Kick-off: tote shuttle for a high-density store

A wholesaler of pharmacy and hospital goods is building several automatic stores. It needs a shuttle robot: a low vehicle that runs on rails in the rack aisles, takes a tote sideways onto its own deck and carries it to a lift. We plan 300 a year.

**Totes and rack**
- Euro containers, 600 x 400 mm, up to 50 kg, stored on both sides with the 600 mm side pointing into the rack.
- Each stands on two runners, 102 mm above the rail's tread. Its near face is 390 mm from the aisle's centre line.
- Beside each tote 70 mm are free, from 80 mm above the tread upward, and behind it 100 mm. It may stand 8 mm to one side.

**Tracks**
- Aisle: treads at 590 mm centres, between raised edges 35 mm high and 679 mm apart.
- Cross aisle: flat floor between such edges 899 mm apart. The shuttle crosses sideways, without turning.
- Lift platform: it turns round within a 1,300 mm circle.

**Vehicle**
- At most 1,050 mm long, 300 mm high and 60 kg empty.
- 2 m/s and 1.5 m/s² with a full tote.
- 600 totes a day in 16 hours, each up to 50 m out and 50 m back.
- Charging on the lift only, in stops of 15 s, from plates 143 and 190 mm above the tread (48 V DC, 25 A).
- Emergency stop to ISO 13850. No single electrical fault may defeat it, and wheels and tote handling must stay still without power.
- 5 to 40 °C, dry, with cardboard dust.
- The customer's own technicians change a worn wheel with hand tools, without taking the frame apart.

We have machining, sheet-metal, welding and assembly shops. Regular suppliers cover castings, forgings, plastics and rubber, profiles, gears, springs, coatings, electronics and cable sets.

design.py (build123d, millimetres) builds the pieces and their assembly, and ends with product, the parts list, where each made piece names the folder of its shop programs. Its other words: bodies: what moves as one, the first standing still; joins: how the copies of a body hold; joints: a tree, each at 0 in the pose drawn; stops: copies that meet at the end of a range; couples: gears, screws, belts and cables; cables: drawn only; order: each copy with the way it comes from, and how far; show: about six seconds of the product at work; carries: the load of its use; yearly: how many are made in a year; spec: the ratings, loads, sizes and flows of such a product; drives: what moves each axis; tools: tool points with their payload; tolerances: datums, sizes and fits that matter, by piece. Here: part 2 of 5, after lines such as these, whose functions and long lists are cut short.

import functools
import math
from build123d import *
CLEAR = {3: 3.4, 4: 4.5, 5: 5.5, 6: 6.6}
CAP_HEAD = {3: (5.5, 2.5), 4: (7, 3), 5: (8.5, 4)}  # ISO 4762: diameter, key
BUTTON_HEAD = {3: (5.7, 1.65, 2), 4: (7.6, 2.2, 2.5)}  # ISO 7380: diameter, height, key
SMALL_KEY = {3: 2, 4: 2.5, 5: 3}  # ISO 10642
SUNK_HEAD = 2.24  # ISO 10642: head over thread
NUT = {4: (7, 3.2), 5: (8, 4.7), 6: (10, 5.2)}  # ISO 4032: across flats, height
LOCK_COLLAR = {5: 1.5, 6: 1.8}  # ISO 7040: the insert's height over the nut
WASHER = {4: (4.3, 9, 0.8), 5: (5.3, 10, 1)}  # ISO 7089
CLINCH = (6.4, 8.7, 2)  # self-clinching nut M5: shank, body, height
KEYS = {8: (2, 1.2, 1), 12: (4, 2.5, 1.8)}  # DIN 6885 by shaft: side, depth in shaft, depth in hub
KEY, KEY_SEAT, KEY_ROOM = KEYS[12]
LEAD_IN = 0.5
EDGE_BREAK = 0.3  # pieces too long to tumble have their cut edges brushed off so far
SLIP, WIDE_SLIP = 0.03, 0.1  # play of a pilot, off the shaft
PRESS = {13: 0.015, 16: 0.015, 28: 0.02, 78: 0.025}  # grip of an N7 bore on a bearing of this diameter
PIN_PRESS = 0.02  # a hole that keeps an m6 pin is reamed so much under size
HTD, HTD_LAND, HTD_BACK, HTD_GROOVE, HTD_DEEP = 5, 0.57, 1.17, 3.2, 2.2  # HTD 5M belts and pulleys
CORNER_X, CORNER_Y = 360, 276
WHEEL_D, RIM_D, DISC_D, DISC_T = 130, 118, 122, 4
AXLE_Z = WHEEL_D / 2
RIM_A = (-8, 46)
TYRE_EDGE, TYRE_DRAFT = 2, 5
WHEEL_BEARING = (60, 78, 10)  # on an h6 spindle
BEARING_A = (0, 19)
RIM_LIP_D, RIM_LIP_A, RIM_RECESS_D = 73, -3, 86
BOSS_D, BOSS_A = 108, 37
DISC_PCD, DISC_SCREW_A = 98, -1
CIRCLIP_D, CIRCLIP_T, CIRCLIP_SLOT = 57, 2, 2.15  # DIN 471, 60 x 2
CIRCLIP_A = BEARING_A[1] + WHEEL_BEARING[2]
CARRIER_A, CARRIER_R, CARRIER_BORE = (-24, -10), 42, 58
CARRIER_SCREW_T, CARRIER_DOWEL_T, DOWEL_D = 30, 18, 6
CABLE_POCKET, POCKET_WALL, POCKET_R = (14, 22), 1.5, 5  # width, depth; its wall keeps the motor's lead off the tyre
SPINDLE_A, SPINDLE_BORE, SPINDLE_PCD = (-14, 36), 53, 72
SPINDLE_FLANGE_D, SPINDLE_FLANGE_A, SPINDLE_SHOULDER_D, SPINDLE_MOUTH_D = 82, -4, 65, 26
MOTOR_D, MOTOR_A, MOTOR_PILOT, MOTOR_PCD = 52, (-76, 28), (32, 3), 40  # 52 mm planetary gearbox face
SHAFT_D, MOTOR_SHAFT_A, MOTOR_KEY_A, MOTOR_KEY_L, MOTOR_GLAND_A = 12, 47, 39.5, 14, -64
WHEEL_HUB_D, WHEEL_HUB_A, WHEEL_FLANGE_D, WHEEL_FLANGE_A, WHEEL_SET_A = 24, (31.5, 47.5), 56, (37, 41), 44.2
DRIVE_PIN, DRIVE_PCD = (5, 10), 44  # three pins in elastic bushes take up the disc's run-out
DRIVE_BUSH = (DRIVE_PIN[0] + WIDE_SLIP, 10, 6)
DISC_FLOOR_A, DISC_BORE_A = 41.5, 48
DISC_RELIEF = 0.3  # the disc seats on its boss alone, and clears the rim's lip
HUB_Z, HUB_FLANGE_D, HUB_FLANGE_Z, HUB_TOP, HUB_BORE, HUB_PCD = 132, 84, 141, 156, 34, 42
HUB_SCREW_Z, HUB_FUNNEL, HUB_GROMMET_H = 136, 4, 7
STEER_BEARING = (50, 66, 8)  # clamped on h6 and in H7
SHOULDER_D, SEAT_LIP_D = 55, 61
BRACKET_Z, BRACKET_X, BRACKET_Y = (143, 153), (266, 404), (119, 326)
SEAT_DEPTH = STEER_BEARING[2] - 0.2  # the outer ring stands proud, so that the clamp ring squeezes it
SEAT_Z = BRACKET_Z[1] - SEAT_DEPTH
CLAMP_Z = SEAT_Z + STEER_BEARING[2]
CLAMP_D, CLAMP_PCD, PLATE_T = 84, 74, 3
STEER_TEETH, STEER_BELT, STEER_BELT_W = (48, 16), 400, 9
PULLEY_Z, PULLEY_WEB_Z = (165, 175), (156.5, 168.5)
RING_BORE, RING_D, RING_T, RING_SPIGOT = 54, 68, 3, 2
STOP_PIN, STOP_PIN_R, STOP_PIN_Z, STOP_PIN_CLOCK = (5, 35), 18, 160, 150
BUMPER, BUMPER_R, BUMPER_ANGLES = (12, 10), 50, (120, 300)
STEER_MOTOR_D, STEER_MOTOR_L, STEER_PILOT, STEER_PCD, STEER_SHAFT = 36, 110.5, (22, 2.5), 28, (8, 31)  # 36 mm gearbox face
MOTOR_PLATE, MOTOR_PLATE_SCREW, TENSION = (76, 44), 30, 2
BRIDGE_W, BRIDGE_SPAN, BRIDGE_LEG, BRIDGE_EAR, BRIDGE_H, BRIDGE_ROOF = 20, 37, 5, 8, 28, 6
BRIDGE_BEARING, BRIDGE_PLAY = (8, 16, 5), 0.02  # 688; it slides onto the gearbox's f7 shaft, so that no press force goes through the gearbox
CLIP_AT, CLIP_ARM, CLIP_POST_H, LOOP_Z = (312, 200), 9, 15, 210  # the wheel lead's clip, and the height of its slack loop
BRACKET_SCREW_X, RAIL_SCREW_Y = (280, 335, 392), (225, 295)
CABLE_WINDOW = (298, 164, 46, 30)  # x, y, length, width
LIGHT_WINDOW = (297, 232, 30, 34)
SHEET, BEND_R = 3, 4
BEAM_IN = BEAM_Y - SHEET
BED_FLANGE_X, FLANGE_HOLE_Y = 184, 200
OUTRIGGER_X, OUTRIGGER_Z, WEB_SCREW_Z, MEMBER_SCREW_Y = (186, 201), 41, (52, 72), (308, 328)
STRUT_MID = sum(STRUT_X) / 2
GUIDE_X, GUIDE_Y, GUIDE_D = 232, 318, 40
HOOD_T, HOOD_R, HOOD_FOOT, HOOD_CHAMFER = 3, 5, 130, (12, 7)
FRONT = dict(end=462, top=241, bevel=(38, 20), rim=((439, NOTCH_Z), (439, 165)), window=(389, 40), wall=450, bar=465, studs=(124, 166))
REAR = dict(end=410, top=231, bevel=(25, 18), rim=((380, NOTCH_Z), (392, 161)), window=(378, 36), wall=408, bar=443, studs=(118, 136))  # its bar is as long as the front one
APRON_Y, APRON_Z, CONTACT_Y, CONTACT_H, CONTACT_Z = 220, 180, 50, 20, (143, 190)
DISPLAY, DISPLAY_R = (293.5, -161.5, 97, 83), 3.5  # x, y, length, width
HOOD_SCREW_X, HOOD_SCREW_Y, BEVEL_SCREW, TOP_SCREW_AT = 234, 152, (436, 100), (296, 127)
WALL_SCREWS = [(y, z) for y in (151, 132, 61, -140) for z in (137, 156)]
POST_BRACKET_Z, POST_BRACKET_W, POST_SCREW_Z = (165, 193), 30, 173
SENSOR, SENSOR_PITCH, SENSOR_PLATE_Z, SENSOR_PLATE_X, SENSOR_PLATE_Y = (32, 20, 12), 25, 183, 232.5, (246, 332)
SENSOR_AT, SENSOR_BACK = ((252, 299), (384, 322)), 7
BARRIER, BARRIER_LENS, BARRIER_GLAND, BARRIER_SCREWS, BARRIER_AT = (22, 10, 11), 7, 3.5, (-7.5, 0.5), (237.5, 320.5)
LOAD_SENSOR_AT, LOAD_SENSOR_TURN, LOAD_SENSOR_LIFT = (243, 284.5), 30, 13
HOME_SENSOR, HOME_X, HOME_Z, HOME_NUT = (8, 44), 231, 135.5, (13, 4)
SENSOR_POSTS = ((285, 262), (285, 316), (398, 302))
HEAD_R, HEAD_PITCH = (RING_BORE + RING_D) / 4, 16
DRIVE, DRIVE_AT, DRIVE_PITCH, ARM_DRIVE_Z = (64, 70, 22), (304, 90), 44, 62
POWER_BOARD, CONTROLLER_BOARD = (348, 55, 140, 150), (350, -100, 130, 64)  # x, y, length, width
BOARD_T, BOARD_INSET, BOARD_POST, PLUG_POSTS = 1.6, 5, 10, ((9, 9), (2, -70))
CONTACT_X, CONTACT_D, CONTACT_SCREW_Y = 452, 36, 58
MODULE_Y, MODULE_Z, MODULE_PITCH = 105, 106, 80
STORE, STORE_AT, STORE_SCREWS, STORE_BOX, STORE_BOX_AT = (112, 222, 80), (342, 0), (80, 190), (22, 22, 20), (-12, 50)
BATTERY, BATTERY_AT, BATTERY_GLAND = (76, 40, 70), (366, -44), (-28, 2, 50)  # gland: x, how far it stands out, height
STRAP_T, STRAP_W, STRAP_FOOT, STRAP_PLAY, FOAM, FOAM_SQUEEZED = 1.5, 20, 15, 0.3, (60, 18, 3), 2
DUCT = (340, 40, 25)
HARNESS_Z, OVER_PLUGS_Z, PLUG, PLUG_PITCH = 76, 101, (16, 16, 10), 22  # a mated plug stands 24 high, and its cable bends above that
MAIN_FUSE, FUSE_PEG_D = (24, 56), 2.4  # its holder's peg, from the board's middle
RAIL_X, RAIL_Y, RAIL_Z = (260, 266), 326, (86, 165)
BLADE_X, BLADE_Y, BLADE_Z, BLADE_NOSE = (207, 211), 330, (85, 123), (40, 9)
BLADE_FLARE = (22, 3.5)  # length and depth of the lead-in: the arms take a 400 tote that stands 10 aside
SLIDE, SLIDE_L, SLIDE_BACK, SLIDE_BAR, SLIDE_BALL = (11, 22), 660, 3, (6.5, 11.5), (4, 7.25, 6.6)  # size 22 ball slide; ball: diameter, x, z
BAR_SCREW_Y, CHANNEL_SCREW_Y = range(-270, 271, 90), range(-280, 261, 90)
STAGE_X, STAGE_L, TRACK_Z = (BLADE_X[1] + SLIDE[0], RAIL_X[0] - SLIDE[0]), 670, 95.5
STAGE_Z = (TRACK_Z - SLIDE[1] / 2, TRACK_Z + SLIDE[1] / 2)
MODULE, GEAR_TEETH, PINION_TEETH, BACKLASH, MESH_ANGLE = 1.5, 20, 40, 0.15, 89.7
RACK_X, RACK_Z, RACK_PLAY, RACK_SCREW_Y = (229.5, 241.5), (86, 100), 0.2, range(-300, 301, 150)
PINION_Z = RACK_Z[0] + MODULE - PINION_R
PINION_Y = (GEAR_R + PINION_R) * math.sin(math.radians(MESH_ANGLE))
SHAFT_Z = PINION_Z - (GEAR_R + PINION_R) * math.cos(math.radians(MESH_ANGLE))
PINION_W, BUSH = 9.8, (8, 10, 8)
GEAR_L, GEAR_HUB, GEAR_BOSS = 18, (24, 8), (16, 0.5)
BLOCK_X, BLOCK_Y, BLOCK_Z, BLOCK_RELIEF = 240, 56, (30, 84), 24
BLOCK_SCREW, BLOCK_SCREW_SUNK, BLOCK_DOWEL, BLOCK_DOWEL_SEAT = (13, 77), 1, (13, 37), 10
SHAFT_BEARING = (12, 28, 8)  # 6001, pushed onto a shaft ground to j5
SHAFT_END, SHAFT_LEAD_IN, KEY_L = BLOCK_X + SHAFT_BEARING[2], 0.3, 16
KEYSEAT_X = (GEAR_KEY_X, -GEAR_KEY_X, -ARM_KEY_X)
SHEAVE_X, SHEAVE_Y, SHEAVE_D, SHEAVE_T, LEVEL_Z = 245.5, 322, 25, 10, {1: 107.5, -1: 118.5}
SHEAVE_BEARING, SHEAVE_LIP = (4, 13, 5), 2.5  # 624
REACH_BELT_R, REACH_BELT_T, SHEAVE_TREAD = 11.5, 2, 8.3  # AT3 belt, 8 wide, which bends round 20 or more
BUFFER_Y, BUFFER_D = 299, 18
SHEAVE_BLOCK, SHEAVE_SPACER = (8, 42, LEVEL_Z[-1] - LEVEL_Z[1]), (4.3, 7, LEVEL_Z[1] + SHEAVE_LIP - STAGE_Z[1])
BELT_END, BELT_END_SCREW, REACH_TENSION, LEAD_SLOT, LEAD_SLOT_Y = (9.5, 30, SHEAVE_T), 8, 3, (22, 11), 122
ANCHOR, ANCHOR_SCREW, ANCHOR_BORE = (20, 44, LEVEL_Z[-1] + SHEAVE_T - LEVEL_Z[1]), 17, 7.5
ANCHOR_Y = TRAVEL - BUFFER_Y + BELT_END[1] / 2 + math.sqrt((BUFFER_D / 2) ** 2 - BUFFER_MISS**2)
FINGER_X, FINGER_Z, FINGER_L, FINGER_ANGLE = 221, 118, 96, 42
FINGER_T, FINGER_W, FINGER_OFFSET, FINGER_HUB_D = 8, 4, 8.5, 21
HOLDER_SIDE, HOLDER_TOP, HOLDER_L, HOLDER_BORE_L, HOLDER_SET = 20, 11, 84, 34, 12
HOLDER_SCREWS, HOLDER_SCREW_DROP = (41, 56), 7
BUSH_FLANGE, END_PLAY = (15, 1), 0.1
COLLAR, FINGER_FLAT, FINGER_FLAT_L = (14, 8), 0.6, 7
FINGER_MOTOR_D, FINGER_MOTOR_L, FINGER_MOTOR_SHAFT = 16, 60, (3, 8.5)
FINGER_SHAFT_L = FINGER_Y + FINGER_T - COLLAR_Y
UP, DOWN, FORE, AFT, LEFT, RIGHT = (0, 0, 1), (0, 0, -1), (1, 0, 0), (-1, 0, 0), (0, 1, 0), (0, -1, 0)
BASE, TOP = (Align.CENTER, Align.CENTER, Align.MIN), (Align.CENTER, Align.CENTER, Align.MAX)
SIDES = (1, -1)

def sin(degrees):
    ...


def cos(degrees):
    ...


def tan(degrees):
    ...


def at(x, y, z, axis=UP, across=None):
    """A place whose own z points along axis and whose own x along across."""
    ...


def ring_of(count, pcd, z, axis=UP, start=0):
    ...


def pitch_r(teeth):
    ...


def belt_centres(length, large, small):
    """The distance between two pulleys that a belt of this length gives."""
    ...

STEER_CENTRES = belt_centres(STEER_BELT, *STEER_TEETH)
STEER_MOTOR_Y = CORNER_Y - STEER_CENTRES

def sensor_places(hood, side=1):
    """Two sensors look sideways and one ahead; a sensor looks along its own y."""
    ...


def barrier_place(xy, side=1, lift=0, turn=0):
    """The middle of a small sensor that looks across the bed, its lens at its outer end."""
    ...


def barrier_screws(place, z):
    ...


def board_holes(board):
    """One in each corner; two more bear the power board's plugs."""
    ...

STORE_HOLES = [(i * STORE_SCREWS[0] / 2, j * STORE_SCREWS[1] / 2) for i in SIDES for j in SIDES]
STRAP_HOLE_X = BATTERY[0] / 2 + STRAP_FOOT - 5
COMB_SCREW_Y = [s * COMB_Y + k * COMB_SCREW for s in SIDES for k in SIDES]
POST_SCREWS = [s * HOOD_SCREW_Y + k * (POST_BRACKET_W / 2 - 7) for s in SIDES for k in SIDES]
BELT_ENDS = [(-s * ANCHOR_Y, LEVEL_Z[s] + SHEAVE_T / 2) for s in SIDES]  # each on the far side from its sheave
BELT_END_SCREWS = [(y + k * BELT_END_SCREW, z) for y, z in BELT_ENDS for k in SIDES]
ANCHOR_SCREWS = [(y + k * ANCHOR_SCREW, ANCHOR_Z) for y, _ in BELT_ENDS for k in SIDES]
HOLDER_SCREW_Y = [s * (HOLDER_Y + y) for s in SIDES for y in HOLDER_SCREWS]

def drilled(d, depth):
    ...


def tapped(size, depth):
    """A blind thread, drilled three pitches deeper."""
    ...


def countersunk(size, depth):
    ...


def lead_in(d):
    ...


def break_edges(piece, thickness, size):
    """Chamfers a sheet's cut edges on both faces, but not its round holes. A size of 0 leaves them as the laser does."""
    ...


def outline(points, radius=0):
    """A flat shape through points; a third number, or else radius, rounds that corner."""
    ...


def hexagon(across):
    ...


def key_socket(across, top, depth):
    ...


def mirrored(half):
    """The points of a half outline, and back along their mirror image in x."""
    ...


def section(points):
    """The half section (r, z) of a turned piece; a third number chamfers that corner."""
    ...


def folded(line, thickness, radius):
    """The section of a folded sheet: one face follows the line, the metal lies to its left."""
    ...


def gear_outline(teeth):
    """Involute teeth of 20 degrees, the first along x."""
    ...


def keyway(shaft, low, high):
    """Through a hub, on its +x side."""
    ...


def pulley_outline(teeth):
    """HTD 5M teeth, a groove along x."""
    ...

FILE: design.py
def make_post_bracket():
    line = [(RAIL_X[0], POST_BRACKET_Z[0]), (RAIL_X[0], POST_BRACKET_Z[1]), (HOOD_SCREW_X - 9, POST_BRACKET_Z[1])]
    with BuildPart() as bracket:
        extrude(Plane.XZ * folded(line, SHEET, BEND_R), amount=POST_BRACKET_W / 2, both=True)
        with Locations([at(RAIL_X[0], y - HOOD_SCREW_Y, POST_SCREW_Z, FORE) for y in POST_SCREWS[:2]]):
            drilled(CLEAR[4], SHEET)
        with Locations((HOOD_SCREW_X, 0, POST_BRACKET_Z[1])):
            drilled(CLINCH[0], SHEET)
    return bracket.part


def sensor_plate(hood):
    """It lies about z = 0, and is turned over for the right side."""
    with BuildPart() as plate:
        with BuildSketch():
            end = hood["end"] - SENSOR_BACK
            with Locations(((SENSOR_PLATE_X + end) / 2, sum(SENSOR_PLATE_Y) / 2)):
                RectangleRounded(end - SENSOR_PLATE_X, SENSOR_PLATE_Y[1] - SENSOR_PLATE_Y[0], 3)
            with Locations((CORNER_X, CORNER_Y)):
                Circle(HUB_BORE / 2, mode=Mode.SUBTRACT)
            with Locations(*SENSOR_POSTS, *[(CORNER_X - HEAD_R, CORNER_Y + k * HEAD_PITCH / 2) for k in SIDES]):
                Circle(CLEAR[3] / 2, mode=Mode.SUBTRACT)
        extrude(amount=PLATE_T / 2, both=True)
        with Locations([p * Pos(k * SENSOR_PITCH / 2, 0, -SENSOR_PLATE_Z - PLATE_T / 2) for p in sensor_places(hood) for k in SIDES]):
            drilled(3, PLATE_T)
        with Locations(barrier_screws(barrier_place(BARRIER_AT), PLATE_T / 2)):
            drilled(3, PLATE_T)
        if hood is REAR:
            with Locations(barrier_screws(barrier_place(LOAD_SENSOR_AT, turn=LOAD_SENSOR_TURN), PLATE_T / 2)):
                drilled(3, PLATE_T)
    return plate.part


def make_front_sensor_plate():
    return sensor_plate(FRONT)


def make_rear_sensor_plate():
    return sensor_plate(REAR)


def make_battery_strap():
    x, high = BATTERY[0] / 2 + STRAP_PLAY, BATTERY[2] + FOAM_SQUEEZED
    with BuildPart() as strap:
        extrude(Plane.XZ * folded(mirrored([(-BATTERY[0] / 2 - STRAP_FOOT, 0), (-x, 0), (-x, high)]), STRAP_T, STRAP_T), amount=STRAP_W / 2, both=True)
        with Locations([(s * STRAP_HOLE_X, 0, STRAP_T) for s in SIDES]):
            drilled(CLEAR[3], STRAP_T)
    return strap.part


def bare_board(board, pegs=()):
    with BuildPart() as laminate:
        with BuildSketch():
            Rectangle(*board[2:])
            with Locations(board_holes(board)):
                Circle(1.6, mode=Mode.SUBTRACT)
            for at in pegs:
                with Locations(at):
                    Circle(FUSE_PEG_D / 2, mode=Mode.SUBTRACT)
        extrude(amount=BOARD_T)
    return laminate.part


def make_power_board():
    return bare_board(POWER_BOARD, [MAIN_FUSE])


def make_controller_board():
    return bare_board(CONTROLLER_BOARD)


# ---- Wheel; z runs outward along the axle and y is up
def make_tyre():
    inner, outer = RIM_A[0] + LEAD_IN, RIM_A[1] - LEAD_IN
    lean = (WHEEL_D - RIM_D) / 2 * tan(TYRE_DRAFT)
    with BuildPart() as tyre:
        tread = [(RIM_D / 2, inner), (WHEEL_D / 2, inner + lean, TYRE_EDGE), (WHEEL_D / 2, outer - lean, TYRE_EDGE), (RIM_D / 2, outer)]
        revolve(Plane.XZ * outline(tread), Axis.Z)
    return tyre.part


def make_rim():
    seat = (WHEEL_BEARING[1] - PRESS[WHEEL_BEARING[1]]) / 2
    with BuildPart() as rim:
        revolve(section([
            (RIM_RECESS_D / 2, RIM_A[0], LEAD_IN), (RIM_D / 2, RIM_A[0]), (RIM_D / 2, RIM_A[1]), (BOSS_D / 2, RIM_A[1], LEAD_IN), (BOSS_D / 2, BOSS_A),
            (seat, BOSS_A, LEAD_IN), (seat, BEARING_A[0]), (RIM_LIP_D / 2, BEARING_A[0]), (RIM_LIP_D / 2, RIM_LIP_A), (RIM_RECESS_D / 2, RIM_LIP_A),
        ]), Axis.Z)
        with Locations(ring_of(6, DISC_PCD, RIM_A[0], DOWN)):
            drilled(8, DISC_SCREW_A - RIM_A[0])
            drilled(CLEAR[4], BOSS_A - RIM_A[0])
    return rim.part


def bearing_spacer(bore, outside):
    low, high = BEARING_A[0] + WHEEL_BEARING[2], BEARING_A[1]
    with BuildPart() as ring:
        revolve(section([(bore / 2, low, LEAD_IN), (outside / 2, low, LEAD_IN), (outside / 2, high, LEAD_IN), (bore / 2, high, LEAD_IN)]), Axis.Z)
    return ring.part


def make_outer_spacer():
    return bearing_spacer(RIM_LIP_D - 1, WHEEL_BEARING[1] - 0.2)


def make_inner_spacer():
    return bearing_spacer(WHEEL_BEARING[0] + 0.2, SPINDLE_SHOULDER_D + 1)


def make_face_disc():
    spigot, boss, face, room = (WHEEL_BEARING[1] - WIDE_SLIP) / 2, BOSS_D / 2 - 0.2, RIM_A[1] + DISC_T, WHEEL_HUB_D / 2 + 1
    with BuildPart() as disc:
        revolve(section([
            (0, DISC_BORE_A), (room, DISC_BORE_A), (room, DISC_FLOOR_A, LEAD_IN), (RIM_LIP_D / 2, DISC_FLOOR_A), (RIM_LIP_D / 2, CIRCLIP_A), (spigot, CIRCLIP_A, LEAD_IN),
            (spigot, BOSS_A), (boss, BOSS_A, LEAD_IN), (boss, RIM_A[1] + DISC_RELIEF), (DISC_D / 2, RIM_A[1] + DISC_RELIEF), (DISC_D / 2, face, LEAD_IN), (0, face),
        ]), Axis.Z)
        with Locations(ring_of(3, DRIVE_PCD, DISC_FLOOR_A, DOWN, start=30)):
            drilled(DRIVE_BUSH[1], DISC_BORE_A - DISC_FLOOR_A)
            lead_in(DRIVE_BUSH[1])
        with Locations(ring_of(6, DISC_PCD, BOSS_A, DOWN)):
            tapped(4, 8.5)
    return disc.part


def make_wheel_hub():
    """Keyed and set on the gearbox's shaft; three pins in its flange drive the face disc."""
    (low, top), (back, front), boss, flange = WHEEL_HUB_A, WHEEL_FLANGE_A, WHEEL_HUB_D / 2, WHEEL_FLANGE_D / 2
    with BuildPart() as hub:
        revolve(section([
            (SHAFT_D / 2, low, LEAD_IN), (boss, low, LEAD_IN), (boss, back), (flange, back), (flange, front, LEAD_IN), (boss, front), (boss, top, LEAD_IN), (SHAFT_D / 2, top),
        ]), Axis.Z)
        keyway(SHAFT_D, low, top)
        with Locations(ring_of(3, DRIVE_PCD, front, start=60)):
            drilled(DRIVE_PIN[0] - PIN_PRESS, front - back)
        with Locations(at(boss, 0, WHEEL_SET_A, FORE)):
            drilled(4, boss - SHAFT_D / 2 - KEY_ROOM)
    return hub.part


def make_spindle():
    seat, pilot, face = WHEEL_BEARING[0] / 2, (CARRIER_BORE - SLIP) / 2, MOTOR_A[1]
    with BuildPart() as spindle:
        revolve(section([
            (SPINDLE_BORE / 2, SPINDLE_A[0], LEAD_IN), (pilot, SPINDLE_A[0], LEAD_IN), (pilot, CARRIER_A[1]), (SPINDLE_FLANGE_D / 2, CARRIER_A[1]),
            (SPINDLE_FLANGE_D / 2, SPINDLE_FLANGE_A), (SPINDLE_SHOULDER_D / 2, SPINDLE_FLANGE_A), (SPINDLE_SHOULDER_D / 2, BEARING_A[0]), (seat, BEARING_A[0]),
            (seat, CIRCLIP_A), (CIRCLIP_D / 2, CIRCLIP_A), (CIRCLIP_D / 2, CIRCLIP_A + CIRCLIP_SLOT), (seat, CIRCLIP_A + CIRCLIP_SLOT), (seat, SPINDLE_A[1], LEAD_IN),
            (SPINDLE_MOUTH_D / 2, SPINDLE_A[1]), (SPINDLE_MOUTH_D / 2, face + MOTOR_PILOT[1]), (MOTOR_PILOT[0] / 2, face + MOTOR_PILOT[1]),
            (MOTOR_PILOT[0] / 2, face, LEAD_IN), (SPINDLE_BORE / 2, face),
        ]), Axis.Z)
        with Locations(ring_of(6, SPINDLE_PCD, CARRIER_A[1], DOWN)):
            drilled(4, SPINDLE_FLANGE_A - CARRIER_A[1])
        with Locations(ring_of(4, MOTOR_PCD, SPINDLE_A[1], start=45)):
            countersunk(4, SPINDLE_A[1] - face)
    return spindle.part


def make_carrier():
    top, thick = HUB_Z - AXLE_Z, CARRIER_A[1] - CARRIER_A[0]
    with BuildPart() as carrier:
        with BuildSketch(Plane.XY.offset(CARRIER_A[0])) as plate:
            Circle(CARRIER_R)
            Rectangle(2 * CARRIER_R, top, align=(Align.CENTER, Align.MIN))
            fillet(plate.vertices().group_by(Axis.Y)[-1], 4)
            Circle(CARRIER_BORE / 2, mode=Mode.SUBTRACT)
        extrude(amount=thick)
        chamfer([e for e in carrier.edges().filter_by(GeomType.CIRCLE).group_by(Axis.Z)[-1] if abs(e.radius - CARRIER_BORE / 2) < 0.01], LEAD_IN)
        with BuildSketch(Plane.XZ.offset(-top)):
            with Locations((0, CARRIER_A[0])):
                RectangleRounded(CABLE_POCKET[0], 2 * (thick - POCKET_WALL), POCKET_R)
        extrude(amount=CABLE_POCKET[1], mode=Mode.SUBTRACT)
        with Locations(ring_of(6, SPINDLE_PCD, CARRIER_A[1])):
            drilled(CLEAR[4], thick)
        with Locations([at(s * CARRIER_SCREW_T, top, sum(CARRIER_A) / 2, LEFT) for s in SIDES]):
            tapped(5, 13.5)
        with Locations([at(s * CARRIER_DOWEL_T, top, sum(CARRIER_A) / 2, LEFT) for s in SIDES]):
            drilled(DOWEL_D - PIN_PRESS, 10)
    return carrier.part


# ---- Steering; x runs outward along the axle
def make_steering_hub():
    seat = STEER_BEARING[0] / 2
    with BuildPart() as hub:
        revolve(section([
            (HUB_BORE / 2, HUB_Z, HUB_FUNNEL), (HUB_FLANGE_D / 2, HUB_Z), (HUB_FLANGE_D / 2, HUB_FLANGE_Z, LEAD_IN), (SHOULDER_D / 2, HUB_FLANGE_Z),
            (SHOULDER_D / 2, SEAT_Z), (seat, SEAT_Z), (seat, HUB_TOP, LEAD_IN), (HUB_BORE / 2, HUB_TOP),
        ]), Axis.Z)
        with Locations(ring_of(6, HUB_PCD, HUB_TOP)):
            tapped(4, 9)
        with Locations([(sum(CARRIER_A) / 2, s * CARRIER_SCREW_T, HUB_FLANGE_Z) for s in SIDES]):
            drilled(9.5, HUB_FLANGE_Z - HUB_SCREW_Z)
            drilled(CLEAR[5], HUB_FLANGE_Z - HUB_Z)
        with Locations([at(sum(CARRIER_A) / 2, s * CARRIER_DOWEL_T, HUB_Z, DOWN) for s in SIDES]):
            drilled(DOWEL_D + SLIP, 6.5)  # the dowels are tight in the carrier only
    return hub.part


def make_steering_pulley():
    pilot, low, top = (STEER_BEARING[0] + SLIP) / 2, CLAMP_Z, PULLEY_Z[1] + RING_SPIGOT
    with BuildPart() as pulley:
        extrude(Plane.XY.offset(PULLEY_Z[0]) * pulley_outline(STEER_TEETH[0]), amount=PULLEY_Z[1] - PULLEY_Z[0])
        revolve(section([(0, low), (SHOULDER_D / 2, low), (SHOULDER_D / 2, PULLEY_Z[1]), (RING_BORE / 2 - SLIP, PULLEY_Z[1]), (RING_BORE / 2 - SLIP, top, LEAD_IN), (0, top)]), Axis.Z)
        revolve(section([
            (0, low), (pilot + LEAD_IN, low), (pilot, low + LEAD_IN), (pilot, PULLEY_WEB_Z[0]), (HUB_BORE / 2, PULLEY_WEB_Z[0]), (HUB_BORE / 2, PULLEY_WEB_Z[1]),
            (STEER_BEARING[0] / 2, PULLEY_WEB_Z[1]), (STEER_BEARING[0] / 2, top), (0, top),
        ]), Axis.Z, mode=Mode.SUBTRACT)
        with Locations(ring_of(6, HUB_PCD, PULLEY_WEB_Z[1], start=30)):
            drilled(CLEAR[4], PULLEY_WEB_Z[1] - PULLEY_WEB_Z[0])
        with Locations(at(SHOULDER_D / 2, 0, STOP_PIN_Z, FORE)):
            drilled(STOP_PIN[0] - PIN_PRESS, (SHOULDER_D - HUB_BORE) / 2 + 1)
    return pulley.part


def make_left_corner_bracket():
    (x0, x1), (y0, y1), (low, top) = BRACKET_X, BRACKET_Y, BRACKET_Z
    with BuildPart() as bracket:
        with BuildSketch(Plane.XY.offset(low)):
            add(outline([(x0, y0, 0), (x1, y0, 12), (x1, y1, 8), (x0, y1, 0)]))
            for x, y, length, width in (CABLE_WINDOW, LIGHT_WINDOW):
                with Locations((x, y)):
                    RectangleRounded(length, width, 8, mode=Mode.SUBTRACT)
            with Locations((CORNER_X, STEER_MOTOR_Y)):
                SlotCenterToCenter(TENSION, STEER_MOTOR_D + 4, rotation=90, mode=Mode.SUBTRACT)
        extrude(amount=top - low)
        with Locations((CORNER_X, CORNER_Y, top)):
            drilled(SEAT_LIP_D, top - low)
            drilled(STEER_BEARING[1], SEAT_DEPTH)
            lead_in(STEER_BEARING[1])
            with Locations(ring_of(6, CLAMP_PCD, 0, start=30)):
                drilled(3, top - low)
            with Locations([(BUMPER_R * cos(a), BUMPER_R * sin(a)) for a in BUMPER_ANGLES], [(s * MOTOR_PLATE_SCREW, -STEER_CENTRES) for s in SIDES]):
                drilled(4, top - low)
        with Locations((CLIP_AT[0] + CLIP_ARM, CLIP_AT[1], top)):
            drilled(4, top - low)
        with Locations([(*p, top) for p in SENSOR_POSTS]):
            drilled(3, top - low)
        with Locations((*TOP_SCREW_AT, top)):
            drilled(5, top - low)
        with Locations([(x, FLANGE_HOLE_Y, top) for x in BRACKET_SCREW_X]):
            drilled(CLEAR[5], top - low)
        with Locations([at(x0, y, (low + top) / 2, AFT) for y in RAIL_SCREW_Y]):
            tapped(5, 11.5)
    return bracket.part


def make_right_corner_bracket():
    with BuildPart() as bracket:
        add(mirror(make_left_corner_bracket(), Plane.XZ, mode=Mode.PRIVATE))
    return bracket.part


def make_clamp_ring():
    with BuildPart() as ring:
        with BuildSketch():
            Circle(CLAMP_D / 2)
            Circle(SEAT_LIP_D / 2, mode=Mode.SUBTRACT)
        extrude(amount=PLATE_T)
        with Locations(ring_of(6, CLAMP_PCD, PLATE_T, start=30)):
            countersunk(3, PLATE_T)
    return ring.part


def make_motor_plate():
    with BuildPart() as plate:
        with BuildSketch():
            RectangleRounded(*MOTOR_PLATE, 6)
            Circle(STEER_PILOT[0] / 2 + 0.1, mode=Mode.SUBTRACT)
            with GridLocations(2 * MOTOR_PLATE_SCREW, 0, 2, 1):
                SlotCenterToCenter(2 * TENSION, CLEAR[4], rotation=90, mode=Mode.SUBTRACT)
        extrude(amount=PLATE_T)
        with Locations(ring_of(4, STEER_PCD, PLATE_T, start=45)):
            drilled(3.2, PLATE_T)
    return plate.part


def make_motor_bridge():
    """It bears the steering motor's shaft beyond the pulley; the belt is tensioned by pulling on it."""
    ear, inner, outer, seat = MOTOR_PLATE[0] / 2, BRIDGE_SPAN / 2, BRIDGE_SPAN / 2 + BRIDGE_LEG, BRIDGE_BEARING[1] - PRESS[BRIDGE_BEARING[1]]
    half = [(inner, BRIDGE_H - BRIDGE_ROOF, 2), (inner, 0), (ear, 0), (ear, BRIDGE_EAR, 1), (outer, BRIDGE_EAR), (outer, BRIDGE_H, 3)]
    with BuildPart() as bridge:
        extrude(Plane.XZ * outline(mirrored(half)), amount=BRIDGE_W / 2, both=True)
        with Locations((0, 0, BRIDGE_H)):
            drilled(BRIDGE_BEARING[1] - 2, BRIDGE_ROOF)
            drilled(seat, BRIDGE_BEARING[2])
            lead_in(seat)
        with BuildSketch():
            with GridLocations(2 * MOTOR_PLATE_SCREW, 0, 2, 1):
                SlotCenterToCenter(2 * TENSION, CLEAR[4], rotation=90)
        extrude(amount=BRIDGE_EAR, mode=Mode.SUBTRACT)
    return bridge.part


# ---- Telescope
def make_fixed_rail(edge_break=EDGE_BREAK):
    (low, top), tab, thick = RAIL_Z, BLOCK_Y + 2, RAIL_X[1] - RAIL_X[0]
    ear, crest = POST_BRACKET_W / 2, POST_SCREW_Z + 7
    half = [
        (tab, BLOCK_Z[0], 4), (tab, low, 4), (RAIL_Y, low, 0), (RAIL_Y, top, 4), (HOOD_SCREW_Y + ear, top, 3), (HOOD_SCREW_Y + ear, crest, 3),
        (HOOD_SCREW_Y - ear, crest, 3), (HOOD_SCREW_Y - ear, top, 3),
    ]
    on_face = lambda places: Locations([at(RAIL_X[0], y, z, AFT) for y, z in places])
    with BuildPart() as rail:
        with BuildSketch(Plane.YZ.offset(RAIL_X[0])):
            add(outline(mirrored(half)))
            with Locations(BELT_END_SCREWS):  # the reach belts are tensioned here
                SlotCenterToCenter(2 * REACH_TENSION, CLEAR[4], mode=Mode.SUBTRACT)
            with Locations([(math.copysign(LEAD_SLOT_Y, y), z) for y, z in BELT_ENDS]):
                SlotOverall(*LEAD_SLOT, mode=Mode.SUBTRACT)
            with Locations([(s * y, sum(BRACKET_Z) / 2) for s in SIDES for y in RAIL_SCREW_Y]):
                Circle(CLEAR[5] / 2, mode=Mode.SUBTRACT)
        extrude(amount=thick)
        break_edges(rail, thick, edge_break)
        with on_face([(s * BLOCK_SCREW[0], BLOCK_SCREW[1]) for s in SIDES]):
            drilled(5, thick)
        with on_face([(s * BLOCK_DOWEL[0], BLOCK_DOWEL[1]) for s in SIDES]):
            drilled(DOWEL_D + SLIP, thick)  # the dowels are tight in the gear block only
        with on_face(WALL_SCREWS + [(y, POST_SCREW_Z) for y in POST_SCREWS]):
            drilled(4, thick)
        with on_face([(ANCHOR_Y, HOME_Z)]):
            drilled(HOME_SENSOR[0], thick)
        with Locations([at(RAIL_X[1], y, TRACK_Z, FORE) for y in BAR_SCREW_Y]):
            countersunk(4, thick)
        with Locations([at(sum(RAIL_X) / 2, y, low, DOWN) for y in COMB_SCREW_Y]):
            tapped(3, 6.5)
    return rail.part


def stage_outline():
    """The middle stage in x and z: a channel over the rack, with a ball slide on each side and its edges chamfered."""
    (x0, x1), (z0, z1), left, right = STAGE_X, STAGE_Z, RACK_X[0] - RACK_PLAY / 2, RACK_X[1] + RACK_PLAY / 2
    c = LEAD_IN
    return [
        (x0, z0 + c), (x0 + c, z0), (left - c, z0), (left, z0 + c), (left, RACK_Z[1]), (right, RACK_Z[1]), (right, z0 + c), (right + c, z0),
        (x1 - c, z0), (x1, z0 + c), (x1, z1 - c), (x1 - c, z1), (x0 + c, z1), (x0, z1 - c),
    ]


def make_middle_stage():
    with BuildPart() as stage:
        extrude(Plane.XZ * outline(stage_outline()), amount=STAGE_L / 2, both=True)
        chamfer(stage.faces().filter_by(Axis.Y).edges(), EDGE_BREAK)
        with Locations([at(STAGE_X[1], y, TRACK_Z, FORE) for y in CHANNEL_SCREW_Y], [at(STAGE_X[0], -y, TRACK_Z, AFT) for y in CHANNEL_SCREW_Y]):
            drilled(4, RACK_X[0] - STAGE_X[0])
        with Locations([(sum(RACK_X) / 2, y, STAGE_Z[1]) for y in RACK_SCREW_Y]):
            countersunk(4, STAGE_Z[1] - RACK_Z[1])
        with Locations([(SHEAVE_X, s * y, STAGE_Z[1]) for s in SIDES for y in (SHEAVE_Y, BUFFER_Y)]):
            tapped(4, 12)
    return stage.part


def make_rack():
    pitch, line = math.pi * MODULE, RACK_Z[0] + MODULE
    gaps = int(STAGE_L / 2 / pitch) - 1
    half = lambda z: pitch / 4 + BACKLASH / 2 + (line - z) * tan(20)
    root = line + 1.25 * MODULE
    teeth = [(k * pitch + s * half(z), z) for k in range(-gaps - 1, gaps + 2) for s, z in ((-1, RACK_Z[0]), (-1, root), (1, root), (1, RACK_Z[0]))]
    with BuildPart() as rack:
        flank = [(-STAGE_L / 2, root), *teeth[2:-2], (STAGE_L / 2, root), (STAGE_L / 2, RACK_Z[1]), (-STAGE_L / 2, RACK_Z[1])]
        extrude(Plane.YZ.offset(RACK_X[0]) * outline(flank), amount=RACK_X[1] - RACK_X[0])
        with Locations([(sum(RACK_X) / 2, y, RACK_Z[1]) for y in RACK_SCREW_Y]):
            tapped(4, 6.6)
    return rack.part


def make_pinion():
    with BuildPart() as pinion:
        extrude(gear_outline(PINION_TEETH), amount=PINION_W)
        with Locations((0, 0, PINION_W)):
            drilled(BUSH[1], PINION_W)
            lead_in(BUSH[1])
    return pinion.part


def make_drive_gear():
    (hub_d, hub_l), (boss_d, boss_l) = GEAR_HUB, GEAR_BOSS
    with BuildPart() as gear:
        extrude(Plane.XY.offset(hub_l) * gear_outline(GEAR_TEETH), amount=GEAR_L - hub_l - boss_l)
        revolve(section([(0, 0), (hub_d / 2, 0, LEAD_IN), (hub_d / 2, hub_l), (boss_d / 2, hub_l), (boss_d / 2, GEAR_L), (0, GEAR_L)]), Axis.Z)
        with Locations(at(0, 0, 0, DOWN)):
            drilled(SHAFT_D, GEAR_L)
            lead_in(SHAFT_D)
        keyway(SHAFT_D, 0, GEAR_L)
        with Locations(at(hub_d / 2, 0, hub_l / 2, FORE)):
            drilled(4, hub_d / 2 - SHAFT_D / 2 - KEY_ROOM)
    return gear.part


def make_cross_shaft():
    with BuildPart() as shaft:
        Cylinder(SHAFT_D / 2, 2 * SHAFT_END, rotation=(0, 90, 0))
        chamfer(shaft.edges().filter_by(GeomType.CIRCLE), SHAFT_LEAD_IN)
        with BuildSketch(Plane.XY.offset(SHAFT_D / 2)):
            with Locations([(x, 0) for x in KEYSEAT_X]):
                SlotOverall(KEY_L, KEY)
        extrude(amount=-KEY_SEAT, mode=Mode.SUBTRACT)
    return shaft.part


def make_gear_block():
    """Its screws and dowels are drawn from under the bed, so the shaft drops out for a new belt."""
    thick, seat = RAIL_X[0] - BLOCK_X, SHAFT_BEARING[1] - PRESS[SHAFT_BEARING[1]]
    with BuildPart() as block:
        with BuildSketch(Plane.YZ.offset(BLOCK_X)):
            with Locations((0, sum(BLOCK_Z) / 2)):
                Rectangle(2 * BLOCK_Y, BLOCK_Z[1] - BLOCK_Z[0])
        extrude(amount=thick)
        with Locations(at(BLOCK_X, 0, SHAFT_Z, AFT)):
            drilled(BLOCK_RELIEF, thick)
            drilled(seat, SHAFT_BEARING[2])
            lead_in(seat)
        with Locations([at(BLOCK_X, s * PINION_Y, PINION_Z, AFT) for s in SIDES]):
            tapped(6, 13)
        with Locations([at(BLOCK_X, s * BLOCK_SCREW[0], BLOCK_SCREW[1], AFT) for s in SIDES]):
            drilled(9.5, BLOCK_SCREW_SUNK)
            drilled(CLEAR[5], thick)
        with Locations([at(BLOCK_X, s * BLOCK_DOWEL[0], BLOCK_DOWEL[1], AFT) for s in SIDES]):
            drilled(CLEAR[DOWEL_D], thick - BLOCK_DOWEL_SEAT)
            drilled(DOWEL_D - PIN_PRESS, thick)
    return block.part


def make_arm(edge_break=EDGE_BREAK):
    (low, top), (run, drop), (inner, outer), (long, deep) = BLADE_Z, BLADE_NOSE, BLADE_X, BLADE_FLARE
    with BuildPart() as arm:
        extrude(Plane.YZ.offset(inner) * outline(mirrored([(BLADE_Y, low, 3), (BLADE_Y, top - drop, 3), (BLADE_Y - run, top, 10)])), amount=outer - inner)
        break_edges(arm, outer - inner, edge_break)
        for s in SIDES:
            extrude(outline([(inner, s * (BLADE_Y - long)), (inner + deep, s * BLADE_Y), (inner, s * BLADE_Y)]), amount=top, mode=Mode.SUBTRACT)
        with Locations([at(inner, y, TRACK_Z, AFT) for y in BAR_SCREW_Y]):
            countersunk(4, outer - inner)
        with Locations([at(inner, y, z, AFT) for y, z in ANCHOR_SCREWS + [(y, FINGER_Z - HOLDER_SCREW_DROP) for y in HOLDER_SCREW_Y]]):
            countersunk(3, outer - inner)
    return arm.part

def make_sheave():
    r, seat, wide = SHEAVE_D / 2, SHEAVE_BEARING[1] - PRESS[SHEAVE_BEARING[1]], SHEAVE_BEARING[2]
    tread, flange = REACH_BELT_R - REACH_BELT_T / 2, (SHEAVE_T - SHEAVE_TREAD) / 2
    with BuildPart() as sheave:
        revolve(section([
            (seat / 2, 0, LEAD_IN), (r, 0), (r, flange), (tread, flange), (tread, SHEAVE_T - flange), (r, SHEAVE_T - flange), (r, SHEAVE_T),
            (seat / 2 - 1, SHEAVE_T), (seat / 2 - 1, SHEAVE_LIP + wide), (seat / 2, SHEAVE_LIP + wide),
        ]), Axis.Z)
    return sheave.part


def make_sheave_block():
    """It lifts the upper belt's sheave and buffer; it is long in the belt's direction, and narrow so that the lower belt's ends pass."""
    with BuildPart() as block:
        Box(*SHEAVE_BLOCK, align=BASE)
        with Locations((0, 0, SHEAVE_BLOCK[2])), GridLocations(0, SHEAVE_Y - BUFFER_Y, 1, 2):
            drilled(CLEAR[4], SHEAVE_BLOCK[2])
    return block.part


def make_arm_anchor():
    """Its back lies on x = 0. It holds the upper belt's end, or turned over the lower one's."""
    with BuildPart() as anchor:
        Box(*ANCHOR, align=(Align.MIN, Align.CENTER, Align.CENTER))
        with Locations([at(0, s * ANCHOR_SCREW, 0, AFT) for s in SIDES]):
            tapped(3, 9)
        with Locations([at(0, s * BELT_END_SCREW, (ANCHOR[2] - SHEAVE_T) / 2, AFT) for s in SIDES]):
            drilled(ANCHOR_BORE, ANCHOR_BORE)
            drilled(CLEAR[4], ANCHOR[0])
    return anchor.part


# ---- Fingers; z runs outward along the arm
def make_finger_holder():
    with BuildPart() as holder:
        with Locations((HOLDER_TOP, 0, 0)):
            Box(HOLDER_SIDE / 2 + HOLDER_TOP, HOLDER_SIDE, HOLDER_L, align=(Align.MAX, Align.CENTER, Align.MIN))
        with Locations(at(0, 0, 0, DOWN)):
            drilled(FINGER_MOTOR_D, HOLDER_BORE_L)
            drilled(BUSH[1], HOLDER_L)
            lead_in(FINGER_MOTOR_D)
        with Locations((0, 0, HOLDER_L)):
            lead_in(BUSH[1])
        with Locations([at(-HOLDER_SCREW_DROP, s * HOLDER_SIDE / 2, z, (0, s, 0)) for s in SIDES for z in HOLDER_SCREWS]):
            tapped(3, 6.8)
        with Locations(at(HOLDER_TOP, 0, HOLDER_SET, FORE)):
            drilled(3, HOLDER_TOP)
    return holder.part


def make_finger_shaft():
    r, (collar_d, collar_l) = (BUSH[0] - SLIP) / 2, COLLAR
    with BuildPart() as shaft:
        revolve(section([(0, 0), (collar_d / 2, 0, LEAD_IN), (collar_d / 2, collar_l), (r, collar_l), (r, FINGER_SHAFT_L, LEAD_IN), (0, FINGER_SHAFT_L)]), Axis.Z)
        with Locations((BUSH[0] / 2 - FINGER_FLAT, 0, FINGER_SHAFT_L)):
            Box(BUSH[0], BUSH[0], FINGER_FLAT_L, align=(Align.MIN, Align.CENTER, Align.MAX), mode=Mode.SUBTRACT)
        with Locations((0, 0, FINGER_SHAFT_L)):
            tapped(4, 8.5)
        with Locations(at(0, 0, 0, DOWN)):
            drilled(FINGER_MOTOR_SHAFT[0], collar_l)
        with Locations(at(collar_d / 2, 0, collar_l / 2, FORE)):
            drilled(3, collar_d)
    return shaft.part


def make_finger():
    with BuildPart() as finger:
        with BuildSketch() as flat:
            Circle(FINGER_HUB_D / 2)
            with Locations((FINGER_L / 2, FINGER_OFFSET)):
                SlotOverall(FINGER_L, FINGER_W)
            fillet(flat.vertices().sort_by_distance((FINGER_HUB_D / 2, FINGER_OFFSET - FINGER_W / 2, 0))[0], 3)
            Circle(BUSH[0] / 2, mode=Mode.SUBTRACT)
        extrude(amount=FINGER_T / 2, both=True)
        with Locations(at(-FINGER_HUB_D / 2, 0, 0, AFT)):
            drilled(3, FINGER_HUB_D / 2)
    return finger.part


# ---- Standard parts
def rod(d, low, high, mode=Mode.ADD):
    with Locations((0, 0, low)):
        Cylinder(d / 2, high - low, align=BASE, mode=mode)


@functools.cache
def sleeve(bore, outside, length):
    with BuildPart() as part:
        rod(outside, 0, length)
        rod(bore, 0, length, Mode.SUBTRACT)
    return part.part


@functools.cache
def cap_screw(size, length):
    head, key = CAP_HEAD[size]
    with BuildPart() as screw:
        rod(head, 0, size)
        rod(size, -length, 0)
        key_socket(key, size, size / 2)
    return screw.part


@functools.cache
def button_screw(size, length):
    head, high, key = BUTTON_HEAD[size]
    with BuildPart() as screw:
        revolve(section([(0, -length), (size / 2, -length), (size / 2, 0), (head / 2, 0), (head / 2, 0.4), (0.65 * key, high), (0, high)]), Axis.Z)
        key_socket(key, high, 0.6 * high)
    return screw.part


@functools.cache
def washer_screw():
    with BuildPart() as screw:
        rod(12, 0, 1)
        add(Pos(0, 0, 1) * button_screw(4, 8))
    return screw.part


@functools.cache
def sunk_screw(size, length):
    with BuildPart() as screw:
        revolve(section([(0, -length), (size / 2, -length), (size / 2, size * (1 - SUNK_HEAD) / 2), (size * SUNK_HEAD / 2, 0), (0, 0)]), Axis.Z)
        key_socket(SMALL_KEY[size], 0, 0.4 * size)
    return screw.part


@functools.cache
def set_screw(size, length):
    with BuildPart() as screw:
        revolve(section([(0, -length), (size / 2, -length, 0.12 * size), (size / 2, 0), (0, 0)]), Axis.Z)
        key_socket(size / 2, 0, 0.4 * size)
    return screw.part


@functools.cache
def hood_screw(head):
    with BuildPart() as screw:
        revolve(section([(0, -12), (2.5, -12), (2.5, 0), (head / 2, 0), (head / 2, 2, 1), (0, 2)]), Axis.Z)
        key_socket(3, 2, 2)
    return screw.part


@functools.cache
def shoulder_screw():
    with BuildPart() as screw:
        rod(6, -11, 0)
        rod(BUSH[0] - SLIP, 0, 10)
        rod(13, 10, 15.5)
        key_socket(4, 15.5, 3.3)
    return screw.part


@functools.cache
def nut(size):
    with BuildPart() as part:
        extrude(hexagon(NUT[size][0]), amount=NUT[size][1])
        rod(size, 0, NUT[size][1], Mode.SUBTRACT)
    return part.part


@functools.cache
def lock_nut(size):
    across, high = NUT[size]
    with BuildPart() as part:
        add(nut(size))
        add(Pos(0, 0, high) * sleeve(size, 0.94 * across, LOCK_COLLAR[size]))
    return part.part


@functools.cache
def belt_end():
    """It is screwed on by its face x = 0; the belt leaves it toward +y, and the lead toward -y."""
    with BuildPart() as block:
        Box(*BELT_END, align=(Align.MIN, Align.CENTER, Align.CENTER))
        with Locations([at(0, s * BELT_END_SCREW, 0, AFT) for s in SIDES]):
            drilled(4, BELT_END[0])
        with Locations(at(BELT_END[0] / 2, -BELT_END[1] / 2, 0, RIGHT)):
            Cylinder(2.5, 2, align=BASE)
    return block.part


@functools.cache
def cable_clip():
    """A P-clip for a cable of 6 along y; its screw stands on the z axis."""
    with BuildPart() as clip:
        with BuildSketch(Plane.XZ):
            with Locations((-CLIP_ARM, 4)):
                Circle(4)
            with Locations((-CLIP_ARM, 0)):
                Rectangle(CLIP_ARM + 5, 2, align=(Align.MIN, Align.MIN))
            with Locations((-CLIP_ARM, 4)):
                Circle(3, mode=Mode.SUBTRACT)
        extrude(amount=5, both=True)
        rod(WASHER[4][0], 0, 2, Mode.SUBTRACT)
    return clip.part


@functools.cache
def pull_dowel(length):
    with BuildPart() as part:
        add(pin(DOWEL_D, length))
        rod(4, 0, 6, Mode.SUBTRACT)
    return part.part


@functools.cache
def clinch_nut():
    shank, outside, high = CLINCH
    with BuildPart() as part:
        rod(outside, 0, high)
        rod(shank, -0.9, 0)
        rod(5, -0.9, high, Mode.SUBTRACT)
    return part.part


@functools.cache
def pin(d, length):
    with BuildPart() as part:
        revolve(section([(0, 0), (d / 2, 0), (d / 2, length, 0.12 * d), (0, length)]), Axis.Z)
    return part.part


@functools.cache
def standoff(size, length):
    with BuildPart() as part:
        extrude(hexagon(CAP_HEAD[size][0] if size < 5 else NUT[size][0]), amount=length)
        rod(size, -min(2 * size, 8), 0)
        rod(size, length - 2 * size, length, Mode.SUBTRACT)
    return part.part


@functools.cache
def parallel_key(length, shaft=SHAFT_D):
    """It lies along z, on the +x side of its shaft."""
    side, seat, _ = KEYS[shaft]
    with BuildPart() as key:
        with BuildSketch(Plane.YZ.offset(shaft / 2 - seat)):
            SlotOverall(length, side, rotation=90)
        extrude(amount=side)
    return key.part


@functools.cache
def inner_ring(size):
    bore, outside, wide = size
    land, edge = round(bore + (0.35 if bore > 20 else 0.32) * (outside - bore), 1) / 2, 0.3 if bore > 10 else 0.2
    with BuildPart() as ring:
        revolve(section([(bore / 2, 0, edge), (land, 0), (land, wide), (bore / 2, wide, edge)]), Axis.Z)
    return ring.part


@functools.cache
def outer_ring(size):
    """A bearing's outer ring with its balls and seals."""
    bore, outside, wide = size
    seal = inner_ring(size).bounding_box().max.X + 0.05
    lip, recess = (outside - 0.35 * (outside - bore)) / 2, 0.05 * wide
    with BuildPart() as ring:
        revolve(section([(lip, 0), (outside / 2, 0, 0.3), (outside / 2, wide, 0.3), (lip, wide), (lip, wide - recess), (seal, wide - recess), (seal, recess), (lip, recess)]), Axis.Z)
    return ring.part


@functools.cache
def circlip():
    with BuildPart() as ring:
        with BuildSketch():
            with Locations((0, 1.2)):
                Circle(CIRCLIP_D / 2 + 4.6)
            with Locations((0, -CIRCLIP_D / 2 - 3)):
                RectangleRounded(16, 8, 1)
            Circle(CIRCLIP_D / 2, mode=Mode.SUBTRACT)
            with Locations((0, -CIRCLIP_D / 2)):
                Rectangle(6, 20, mode=Mode.SUBTRACT)
            with Locations([(s * 5.5, -CIRCLIP_D / 2 - 4) for s in SIDES]):
                Circle(1.25, mode=Mode.SUBTRACT)
        extrude(amount=CIRCLIP_T)
    return ring.part


@functools.cache
def flanged_bush():
    with BuildPart() as bush:
        (bore, outside, length), (flange, thick) = BUSH, BUSH_FLANGE
        revolve(section([(bore / 2, thick - length), (outside / 2, thick - length, 0.3), (outside / 2, 0), (flange / 2, 0), (flange / 2, thick), (bore / 2, thick, LEAD_IN)]), Axis.Z)
    return bush.part


@functools.cache
def slide_channel():
    """Its back lies on x = 0."""
    (thick, high), (ball, x, z) = SLIDE, SLIDE_BALL
    with BuildPart() as channel:
        with BuildSketch(Plane.XZ):
            Rectangle(thick - 0.75, high, align=(Align.MIN, Align.CENTER))
            with Locations((SLIDE_BACK, 0)):
                Rectangle(thick, high - 2 * SLIDE_BACK, align=(Align.MIN, Align.CENTER), mode=Mode.SUBTRACT)
            with Locations((x, z), (x, -z)):
                Circle(ball / 2)
        extrude(amount=SLIDE_L / 2, both=True)
        with Locations([at(SLIDE_BACK, y, 0, FORE) for y in CHANNEL_SCREW_Y]):
            countersunk(4, SLIDE_BACK)
    return channel.part


@functools.cache
def slide_bar():
    ball, x, z = SLIDE_BALL
    with BuildPart() as bar:
        with BuildSketch(Plane.XZ):
            with Locations((SLIDE[0], 0)):
                Rectangle(*SLIDE_BAR, align=(Align.MAX, Align.CENTER))
            with Locations((x, z), (x, -z)):
                Circle(ball / 2 + SLIP / 2, mode=Mode.SUBTRACT)
        extrude(amount=SLIDE_L / 2, both=True)
        with Locations([at(SLIDE[0], y, 0, FORE) for y in BAR_SCREW_Y]):
            drilled(4, SLIDE_BAR[0])
    return bar.part


@functools.cache
def guide_roller():
    with BuildPart() as roller:
        revolve(section([(0, -17), (9, -17, 1), (9, -14), (GUIDE_D / 2, -14, 1), (GUIDE_D / 2, -3, 1), (8, -3), (8, 0), (3, 0), (3, 12), (0, 12)]), Axis.Z)
        key_socket(4, -14, 3)
    return roller.part


@functools.cache
def bumper():
    with BuildPart() as part:
        revolve(section([(0, -8), (2, -8), (2, 0), (BUMPER[0] / 2, 0), (BUMPER[0] / 2, BUMPER[1], 1), (0, BUMPER[1])]), Axis.Z)
        key_socket(3, BUMPER[1], 3)
    return part.part


@functools.cache
def bought_pulley(teeth, width, flange, hub, bore):
    """A flanged HTD pulley on its hub, with keyway and set screw along x."""
    (hub_d, hub_l), top = hub, hub[1] + width + 3
    with BuildPart() as pulley:
        rod(hub_d, 0, hub_l)
        rod(flange, hub_l, hub_l + 1.5)
        extrude(Plane.XY.offset(hub_l + 1.5) * pulley_outline(teeth), amount=width)
        rod(flange, top - 1.5, top)
        rod(bore, 0, top, Mode.SUBTRACT)
        keyway(bore, 0, top)
        with Locations(at(hub_d / 2, 0, hub_l / 2, FORE)):
            drilled(4, hub_d / 2)
    return pulley.part


@functools.cache
def toothed_belt(large, small, length, width, shift=0):
    """An HTD belt round a pulley at the origin and another along x; shift moves its teeth along it."""
    big, little, centres = pitch_r(large), pitch_r(small), belt_centres(length, large, small)
    lean = math.degrees(math.asin((big - little) / centres))
    wrap, span = math.radians(90 + lean) * big, centres * cos(lean)

    def point(run, out):
        run = (run + length / 2) % length - length / 2
        on_big, straight, on_little = min(abs(run), wrap), min(max(abs(run) - wrap, 0), span), max(abs(run) - wrap - span, 0)
        if on_little:
            spot = Vector(centres, 0) + Vector(little + out, 0).rotate(Axis.Z, 90 - lean - math.degrees(on_little / little))
        else:
            spot = Vector(big + out, 0).rotate(Axis.Z, 180 - math.degrees(on_big / big)) + Vector(straight, 0).rotate(Axis.Z, -lean)
        return (spot.X, math.copysign(spot.Y, run))

    with BuildPart() as belt:
        with BuildSketch():
            for out, mode in ((HTD_BACK, Mode.ADD), (-HTD_LAND, Mode.SUBTRACT)):
                with BuildLine():
                    ThreePointArc(point(-wrap, out), point(0, out), point(wrap, out))
                    Line(point(wrap, out), point(wrap + span, out))
                    ThreePointArc(point(wrap + span, out), point(length / 2, out), point(-wrap - span, out))
                    Line(point(-wrap - span, out), point(-wrap, out))
                make_face(mode=mode)
            with Locations([point(k * HTD + shift, -HTD_LAND) for k in range(length // HTD)]):
                Circle(1.45)
        extrude(amount=width / 2, both=True)
    return belt.part


# ---- Bought units; a motor's flange lies on z = 0 and its shaft points up
@functools.cache
def motor_case(stack, pilot, shaft_d, pcd=0, thread=0):
    """stack: the diameter and length of gearbox, motor, brake and encoder."""
    with BuildPart() as case:
        z = 0
        for d, length in stack:
            revolve(section([(0, z - length), (d / 2, z - length, 0.6), (d / 2, z, 0.6), (0, z)]), Axis.Z)
            z -= length
        rod(pilot[0], 0, pilot[1])
        rod(shaft_d + 0.1, -5, pilot[1], Mode.SUBTRACT)
        if thread:
            with Locations(ring_of(4, pcd, 0, start=45)):
                drilled(thread, 2.5 * thread)
        with Locations(at(0, d / 2 - 3, z + length / 2, LEFT)):  # gland of the fixed lead
            Cylinder(min(d / 4, 4.5), 3 + (stack[0][0] - d) / 2 + (d > 20), align=BASE)
    return case.part


@functools.cache
def motor_shaft(d, length, key=None, play=0):
    """With a keyway (middle, length), or else a flat, on its +x side."""
    with BuildPart() as shaft:
        rod(d - play, -4.9, length)
        if key:
            add(Pos(0, 0, key[0]) * parallel_key(key[1], d), mode=Mode.SUBTRACT)
        else:
            with Locations((d / 2 - 0.5, 0, 3)):
                Box(d, d, length, align=(Align.MIN, Align.CENTER, Align.MIN), mode=Mode.SUBTRACT)
    return shaft.part


@functools.cache
def sensor():
    with BuildPart() as case:
        Box(*SENSOR, align=BASE)
        with Locations([(k * SENSOR_PITCH / 2, 0, SENSOR[2]) for k in SIDES]):
            drilled(CLEAR[3], SENSOR[2])
        with Locations([at(k * 5, SENSOR[1] / 2, SENSOR[2] / 2, LEFT) for k in SIDES]):  # sender and receiver
            drilled(8, 1)
        with Locations(at(0, -SENSOR[1] / 2, SENSOR[2] / 2, RIGHT)):  # gland of the fixed lead
            Cylinder(2.5, 1, align=BASE)
    return case.part


@functools.cache
def small_sensor():
    """It looks along its own y, and may lie on either side."""
    with BuildPart() as case:
        Box(*BARRIER)
        with Locations([(x, 0, BARRIER[2] / 2) for x in BARRIER_SCREWS]):
            drilled(CLEAR[3], BARRIER[2])
        with Locations(at(BARRIER_LENS, BARRIER[1] / 2, 0, LEFT)):
            drilled(4, 1)
    return case.part


@functools.cache
def thin_nut(size, across, high):
    with BuildPart() as part:
        extrude(hexagon(across), amount=high)
        rod(size, 0, high, Mode.SUBTRACT)
    return part.part


@functools.cache
def encoder_ring():
    with BuildPart() as ring:
        revolve(section([(RING_BORE / 2, 0, LEAD_IN), (RING_D / 2, 0), (RING_D / 2, RING_T), (RING_BORE / 2, RING_T)]), Axis.Z)
    return ring.part


@functools.cache
def encoder_head():
    high = SENSOR_PLATE_Z - PULLEY_Z[1] - RING_T - 0.5
    with BuildPart() as head:
        Box(14, HEAD_PITCH + 8, high, align=TOP)
        with GridLocations(0, HEAD_PITCH, 1, 2):
            drilled(3, high - 0.5)
    return head.part


@functools.cache
def servo_drive():
    with BuildPart() as drive:
        Box(*DRIVE, align=BASE)
        with Locations([at(k * DRIVE_PITCH / 2, 0, 0, DOWN) for k in SIDES]):
            drilled(4, 9)
        with Locations((0, HARNESS_Z + PLUG_PITCH / 2 - DRIVE_AT[1], DRIVE[2])), GridLocations(PLUG_PITCH, PLUG_PITCH, 3, 2):  # keyed sockets
            Box(*PLUG, align=BASE)
        with Locations(at(0, DRIVE[1] / 2, DRIVE[2] / 2, LEFT, FORE)):
            Box(DRIVE[0] - 4, PLUG[1], 5, align=BASE)
    return drive.part


@functools.cache
def contact_housing():
    with BuildPart() as housing:
        Box(26, 2 * CONTACT_SCREW_Y + 16, CONTACT_H + 4, align=(Align.MAX, Align.CENTER, Align.CENTER))
        with Locations((0, 12, 0)):
            Box(30, 68, 16, mode=Mode.SUBTRACT)
        with Locations([at(0, s * CONTACT_SCREW_Y, 0, FORE) for s in SIDES]):
            drilled(4, 9)
    return housing.part


@functools.cache
def contact_roller():
    axle, pivot = (CONTACT_X - FRONT["wall"] + SHEET, 0), (-1, 36)
    with BuildPart() as roller:
        with Locations(axle):
            rod(CONTACT_D, -5, 5)
            rod(8, -7.5, 7.5)
        with Locations(pivot):
            rod(6, -8, 8)
        with BuildSketch(Plane.XY.offset(5.5), Plane.XY.offset(-7.5)):
            SlotCenterPoint((Vector(axle) + Vector(pivot)) / 2, pivot, 16)
        extrude(amount=2)
    return roller.part


@functools.cache
def wall_module(fins):
    """A radio, or with fins a braking resistor, on a flange."""
    with BuildPart() as module:
        Box(44, MODULE_PITCH + 12, 2, align=BASE)
        Box(44, MODULE_PITCH - 14, 24, align=BASE)
        with Locations([(0, k * MODULE_PITCH / 2, 2) for k in SIDES]):
            drilled(CLEAR[3], 2)
        if fins:
            with Locations((0, 0, 24)), GridLocations(7, 0, fins, 1):
                Box(4, MODULE_PITCH, 6, align=TOP, mode=Mode.SUBTRACT)
    return module.part


def capacitor_pack():
    long, wide, high = STORE
    with BuildPart() as pack:
        with Locations(STORE_HOLES):
            rod(14, 0, 10)
        with Locations((0, 0, 10), (0, 0, high - 5)):
            Box(long, wide, 5, align=BASE)
        with GridLocations(36.5, 36.5, 3, 6):
            rod(35, 15, high - 5)
        with Locations((*STORE_BOX_AT, high)):  # fused terminal box
            Box(*STORE_BOX, align=BASE)
        with Locations([at(x, y, 0, DOWN) for x, y in STORE_HOLES]):
            drilled(5, 11)
    return pack.part


def battery():
    with BuildPart() as case:
        Box(*BATTERY, align=BASE)
        with Locations([(0, s * (STRAP_W / 2 + 2.1), BATTERY[2]) for s in SIDES]):  # ribs beside the strap
            Box(BATTERY[0] - 10, 4, 5, align=BASE)
        with Locations(at(BATTERY_GLAND[0], BATTERY[1] / 2, BATTERY_GLAND[2], LEFT)):
            Cylinder(4, BATTERY_GLAND[1], align=BASE)
    return case.part


def foam_pad():
    with BuildPart() as pad:
        Box(*FOAM, align=BASE)
    return pad.part


def wiring_duct():
    long, high, deep = DUCT
    with BuildPart() as duct:
        with Locations((0, BEAM_IN, ARM_DRIVE_Z)):
            Box(long, deep, high, align=(Align.CENTER, Align.MAX, Align.CENTER))
            with Locations((0, -2, 0)):
                Box(long, deep, high - 3, align=(Align.CENTER, Align.MAX, Align.CENTER), mode=Mode.SUBTRACT)
        with Locations([at(s * STRUT_MID, BEAM_IN, z, LEFT) for s, z in zip(SIDES, WEB_SCREW_Z)]):
            drilled(CLEAR[4], 2)
    return duct.part


def status_display():
    with BuildPart() as display:
        with BuildSketch():
            RectangleRounded(DISPLAY[2] - 0.8, DISPLAY[3] - 0.8, DISPLAY_R)
        extrude(amount=-HOOD_T)
        with Locations((0, 0, -HOOD_T)):
            Box(DISPLAY[2] + 10, DISPLAY[3] + 10, 2, align=TOP)
            Box(DISPLAY[2] - 20, DISPLAY[3] - 20, 12, align=TOP)
    return display.part


def button_body(collar):
    with BuildPart() as body:
        rod(collar[0], 0, collar[1])
        rod(16, -15, 0)
        rod(15, -28, -15)
        rod(12.1, -6, collar[1], Mode.SUBTRACT)
    return body.part


def stop_head():
    with BuildPart() as head:
        revolve(section([(0, -2), (6, -2), (6, 13), (15, 13, 1), (15, 27, 2.5), (9, 27), (9, 26.4), (6, 26.4), (6, 27), (0, 27)]), Axis.Z)
    return head.part


def start_cap():
    with BuildPart() as cap:
        revolve(section([(0, -6), (6, -6), (6, 12), (9, 12), (9, 16, 1), (0, 16)]), Axis.Z)
    return cap.part
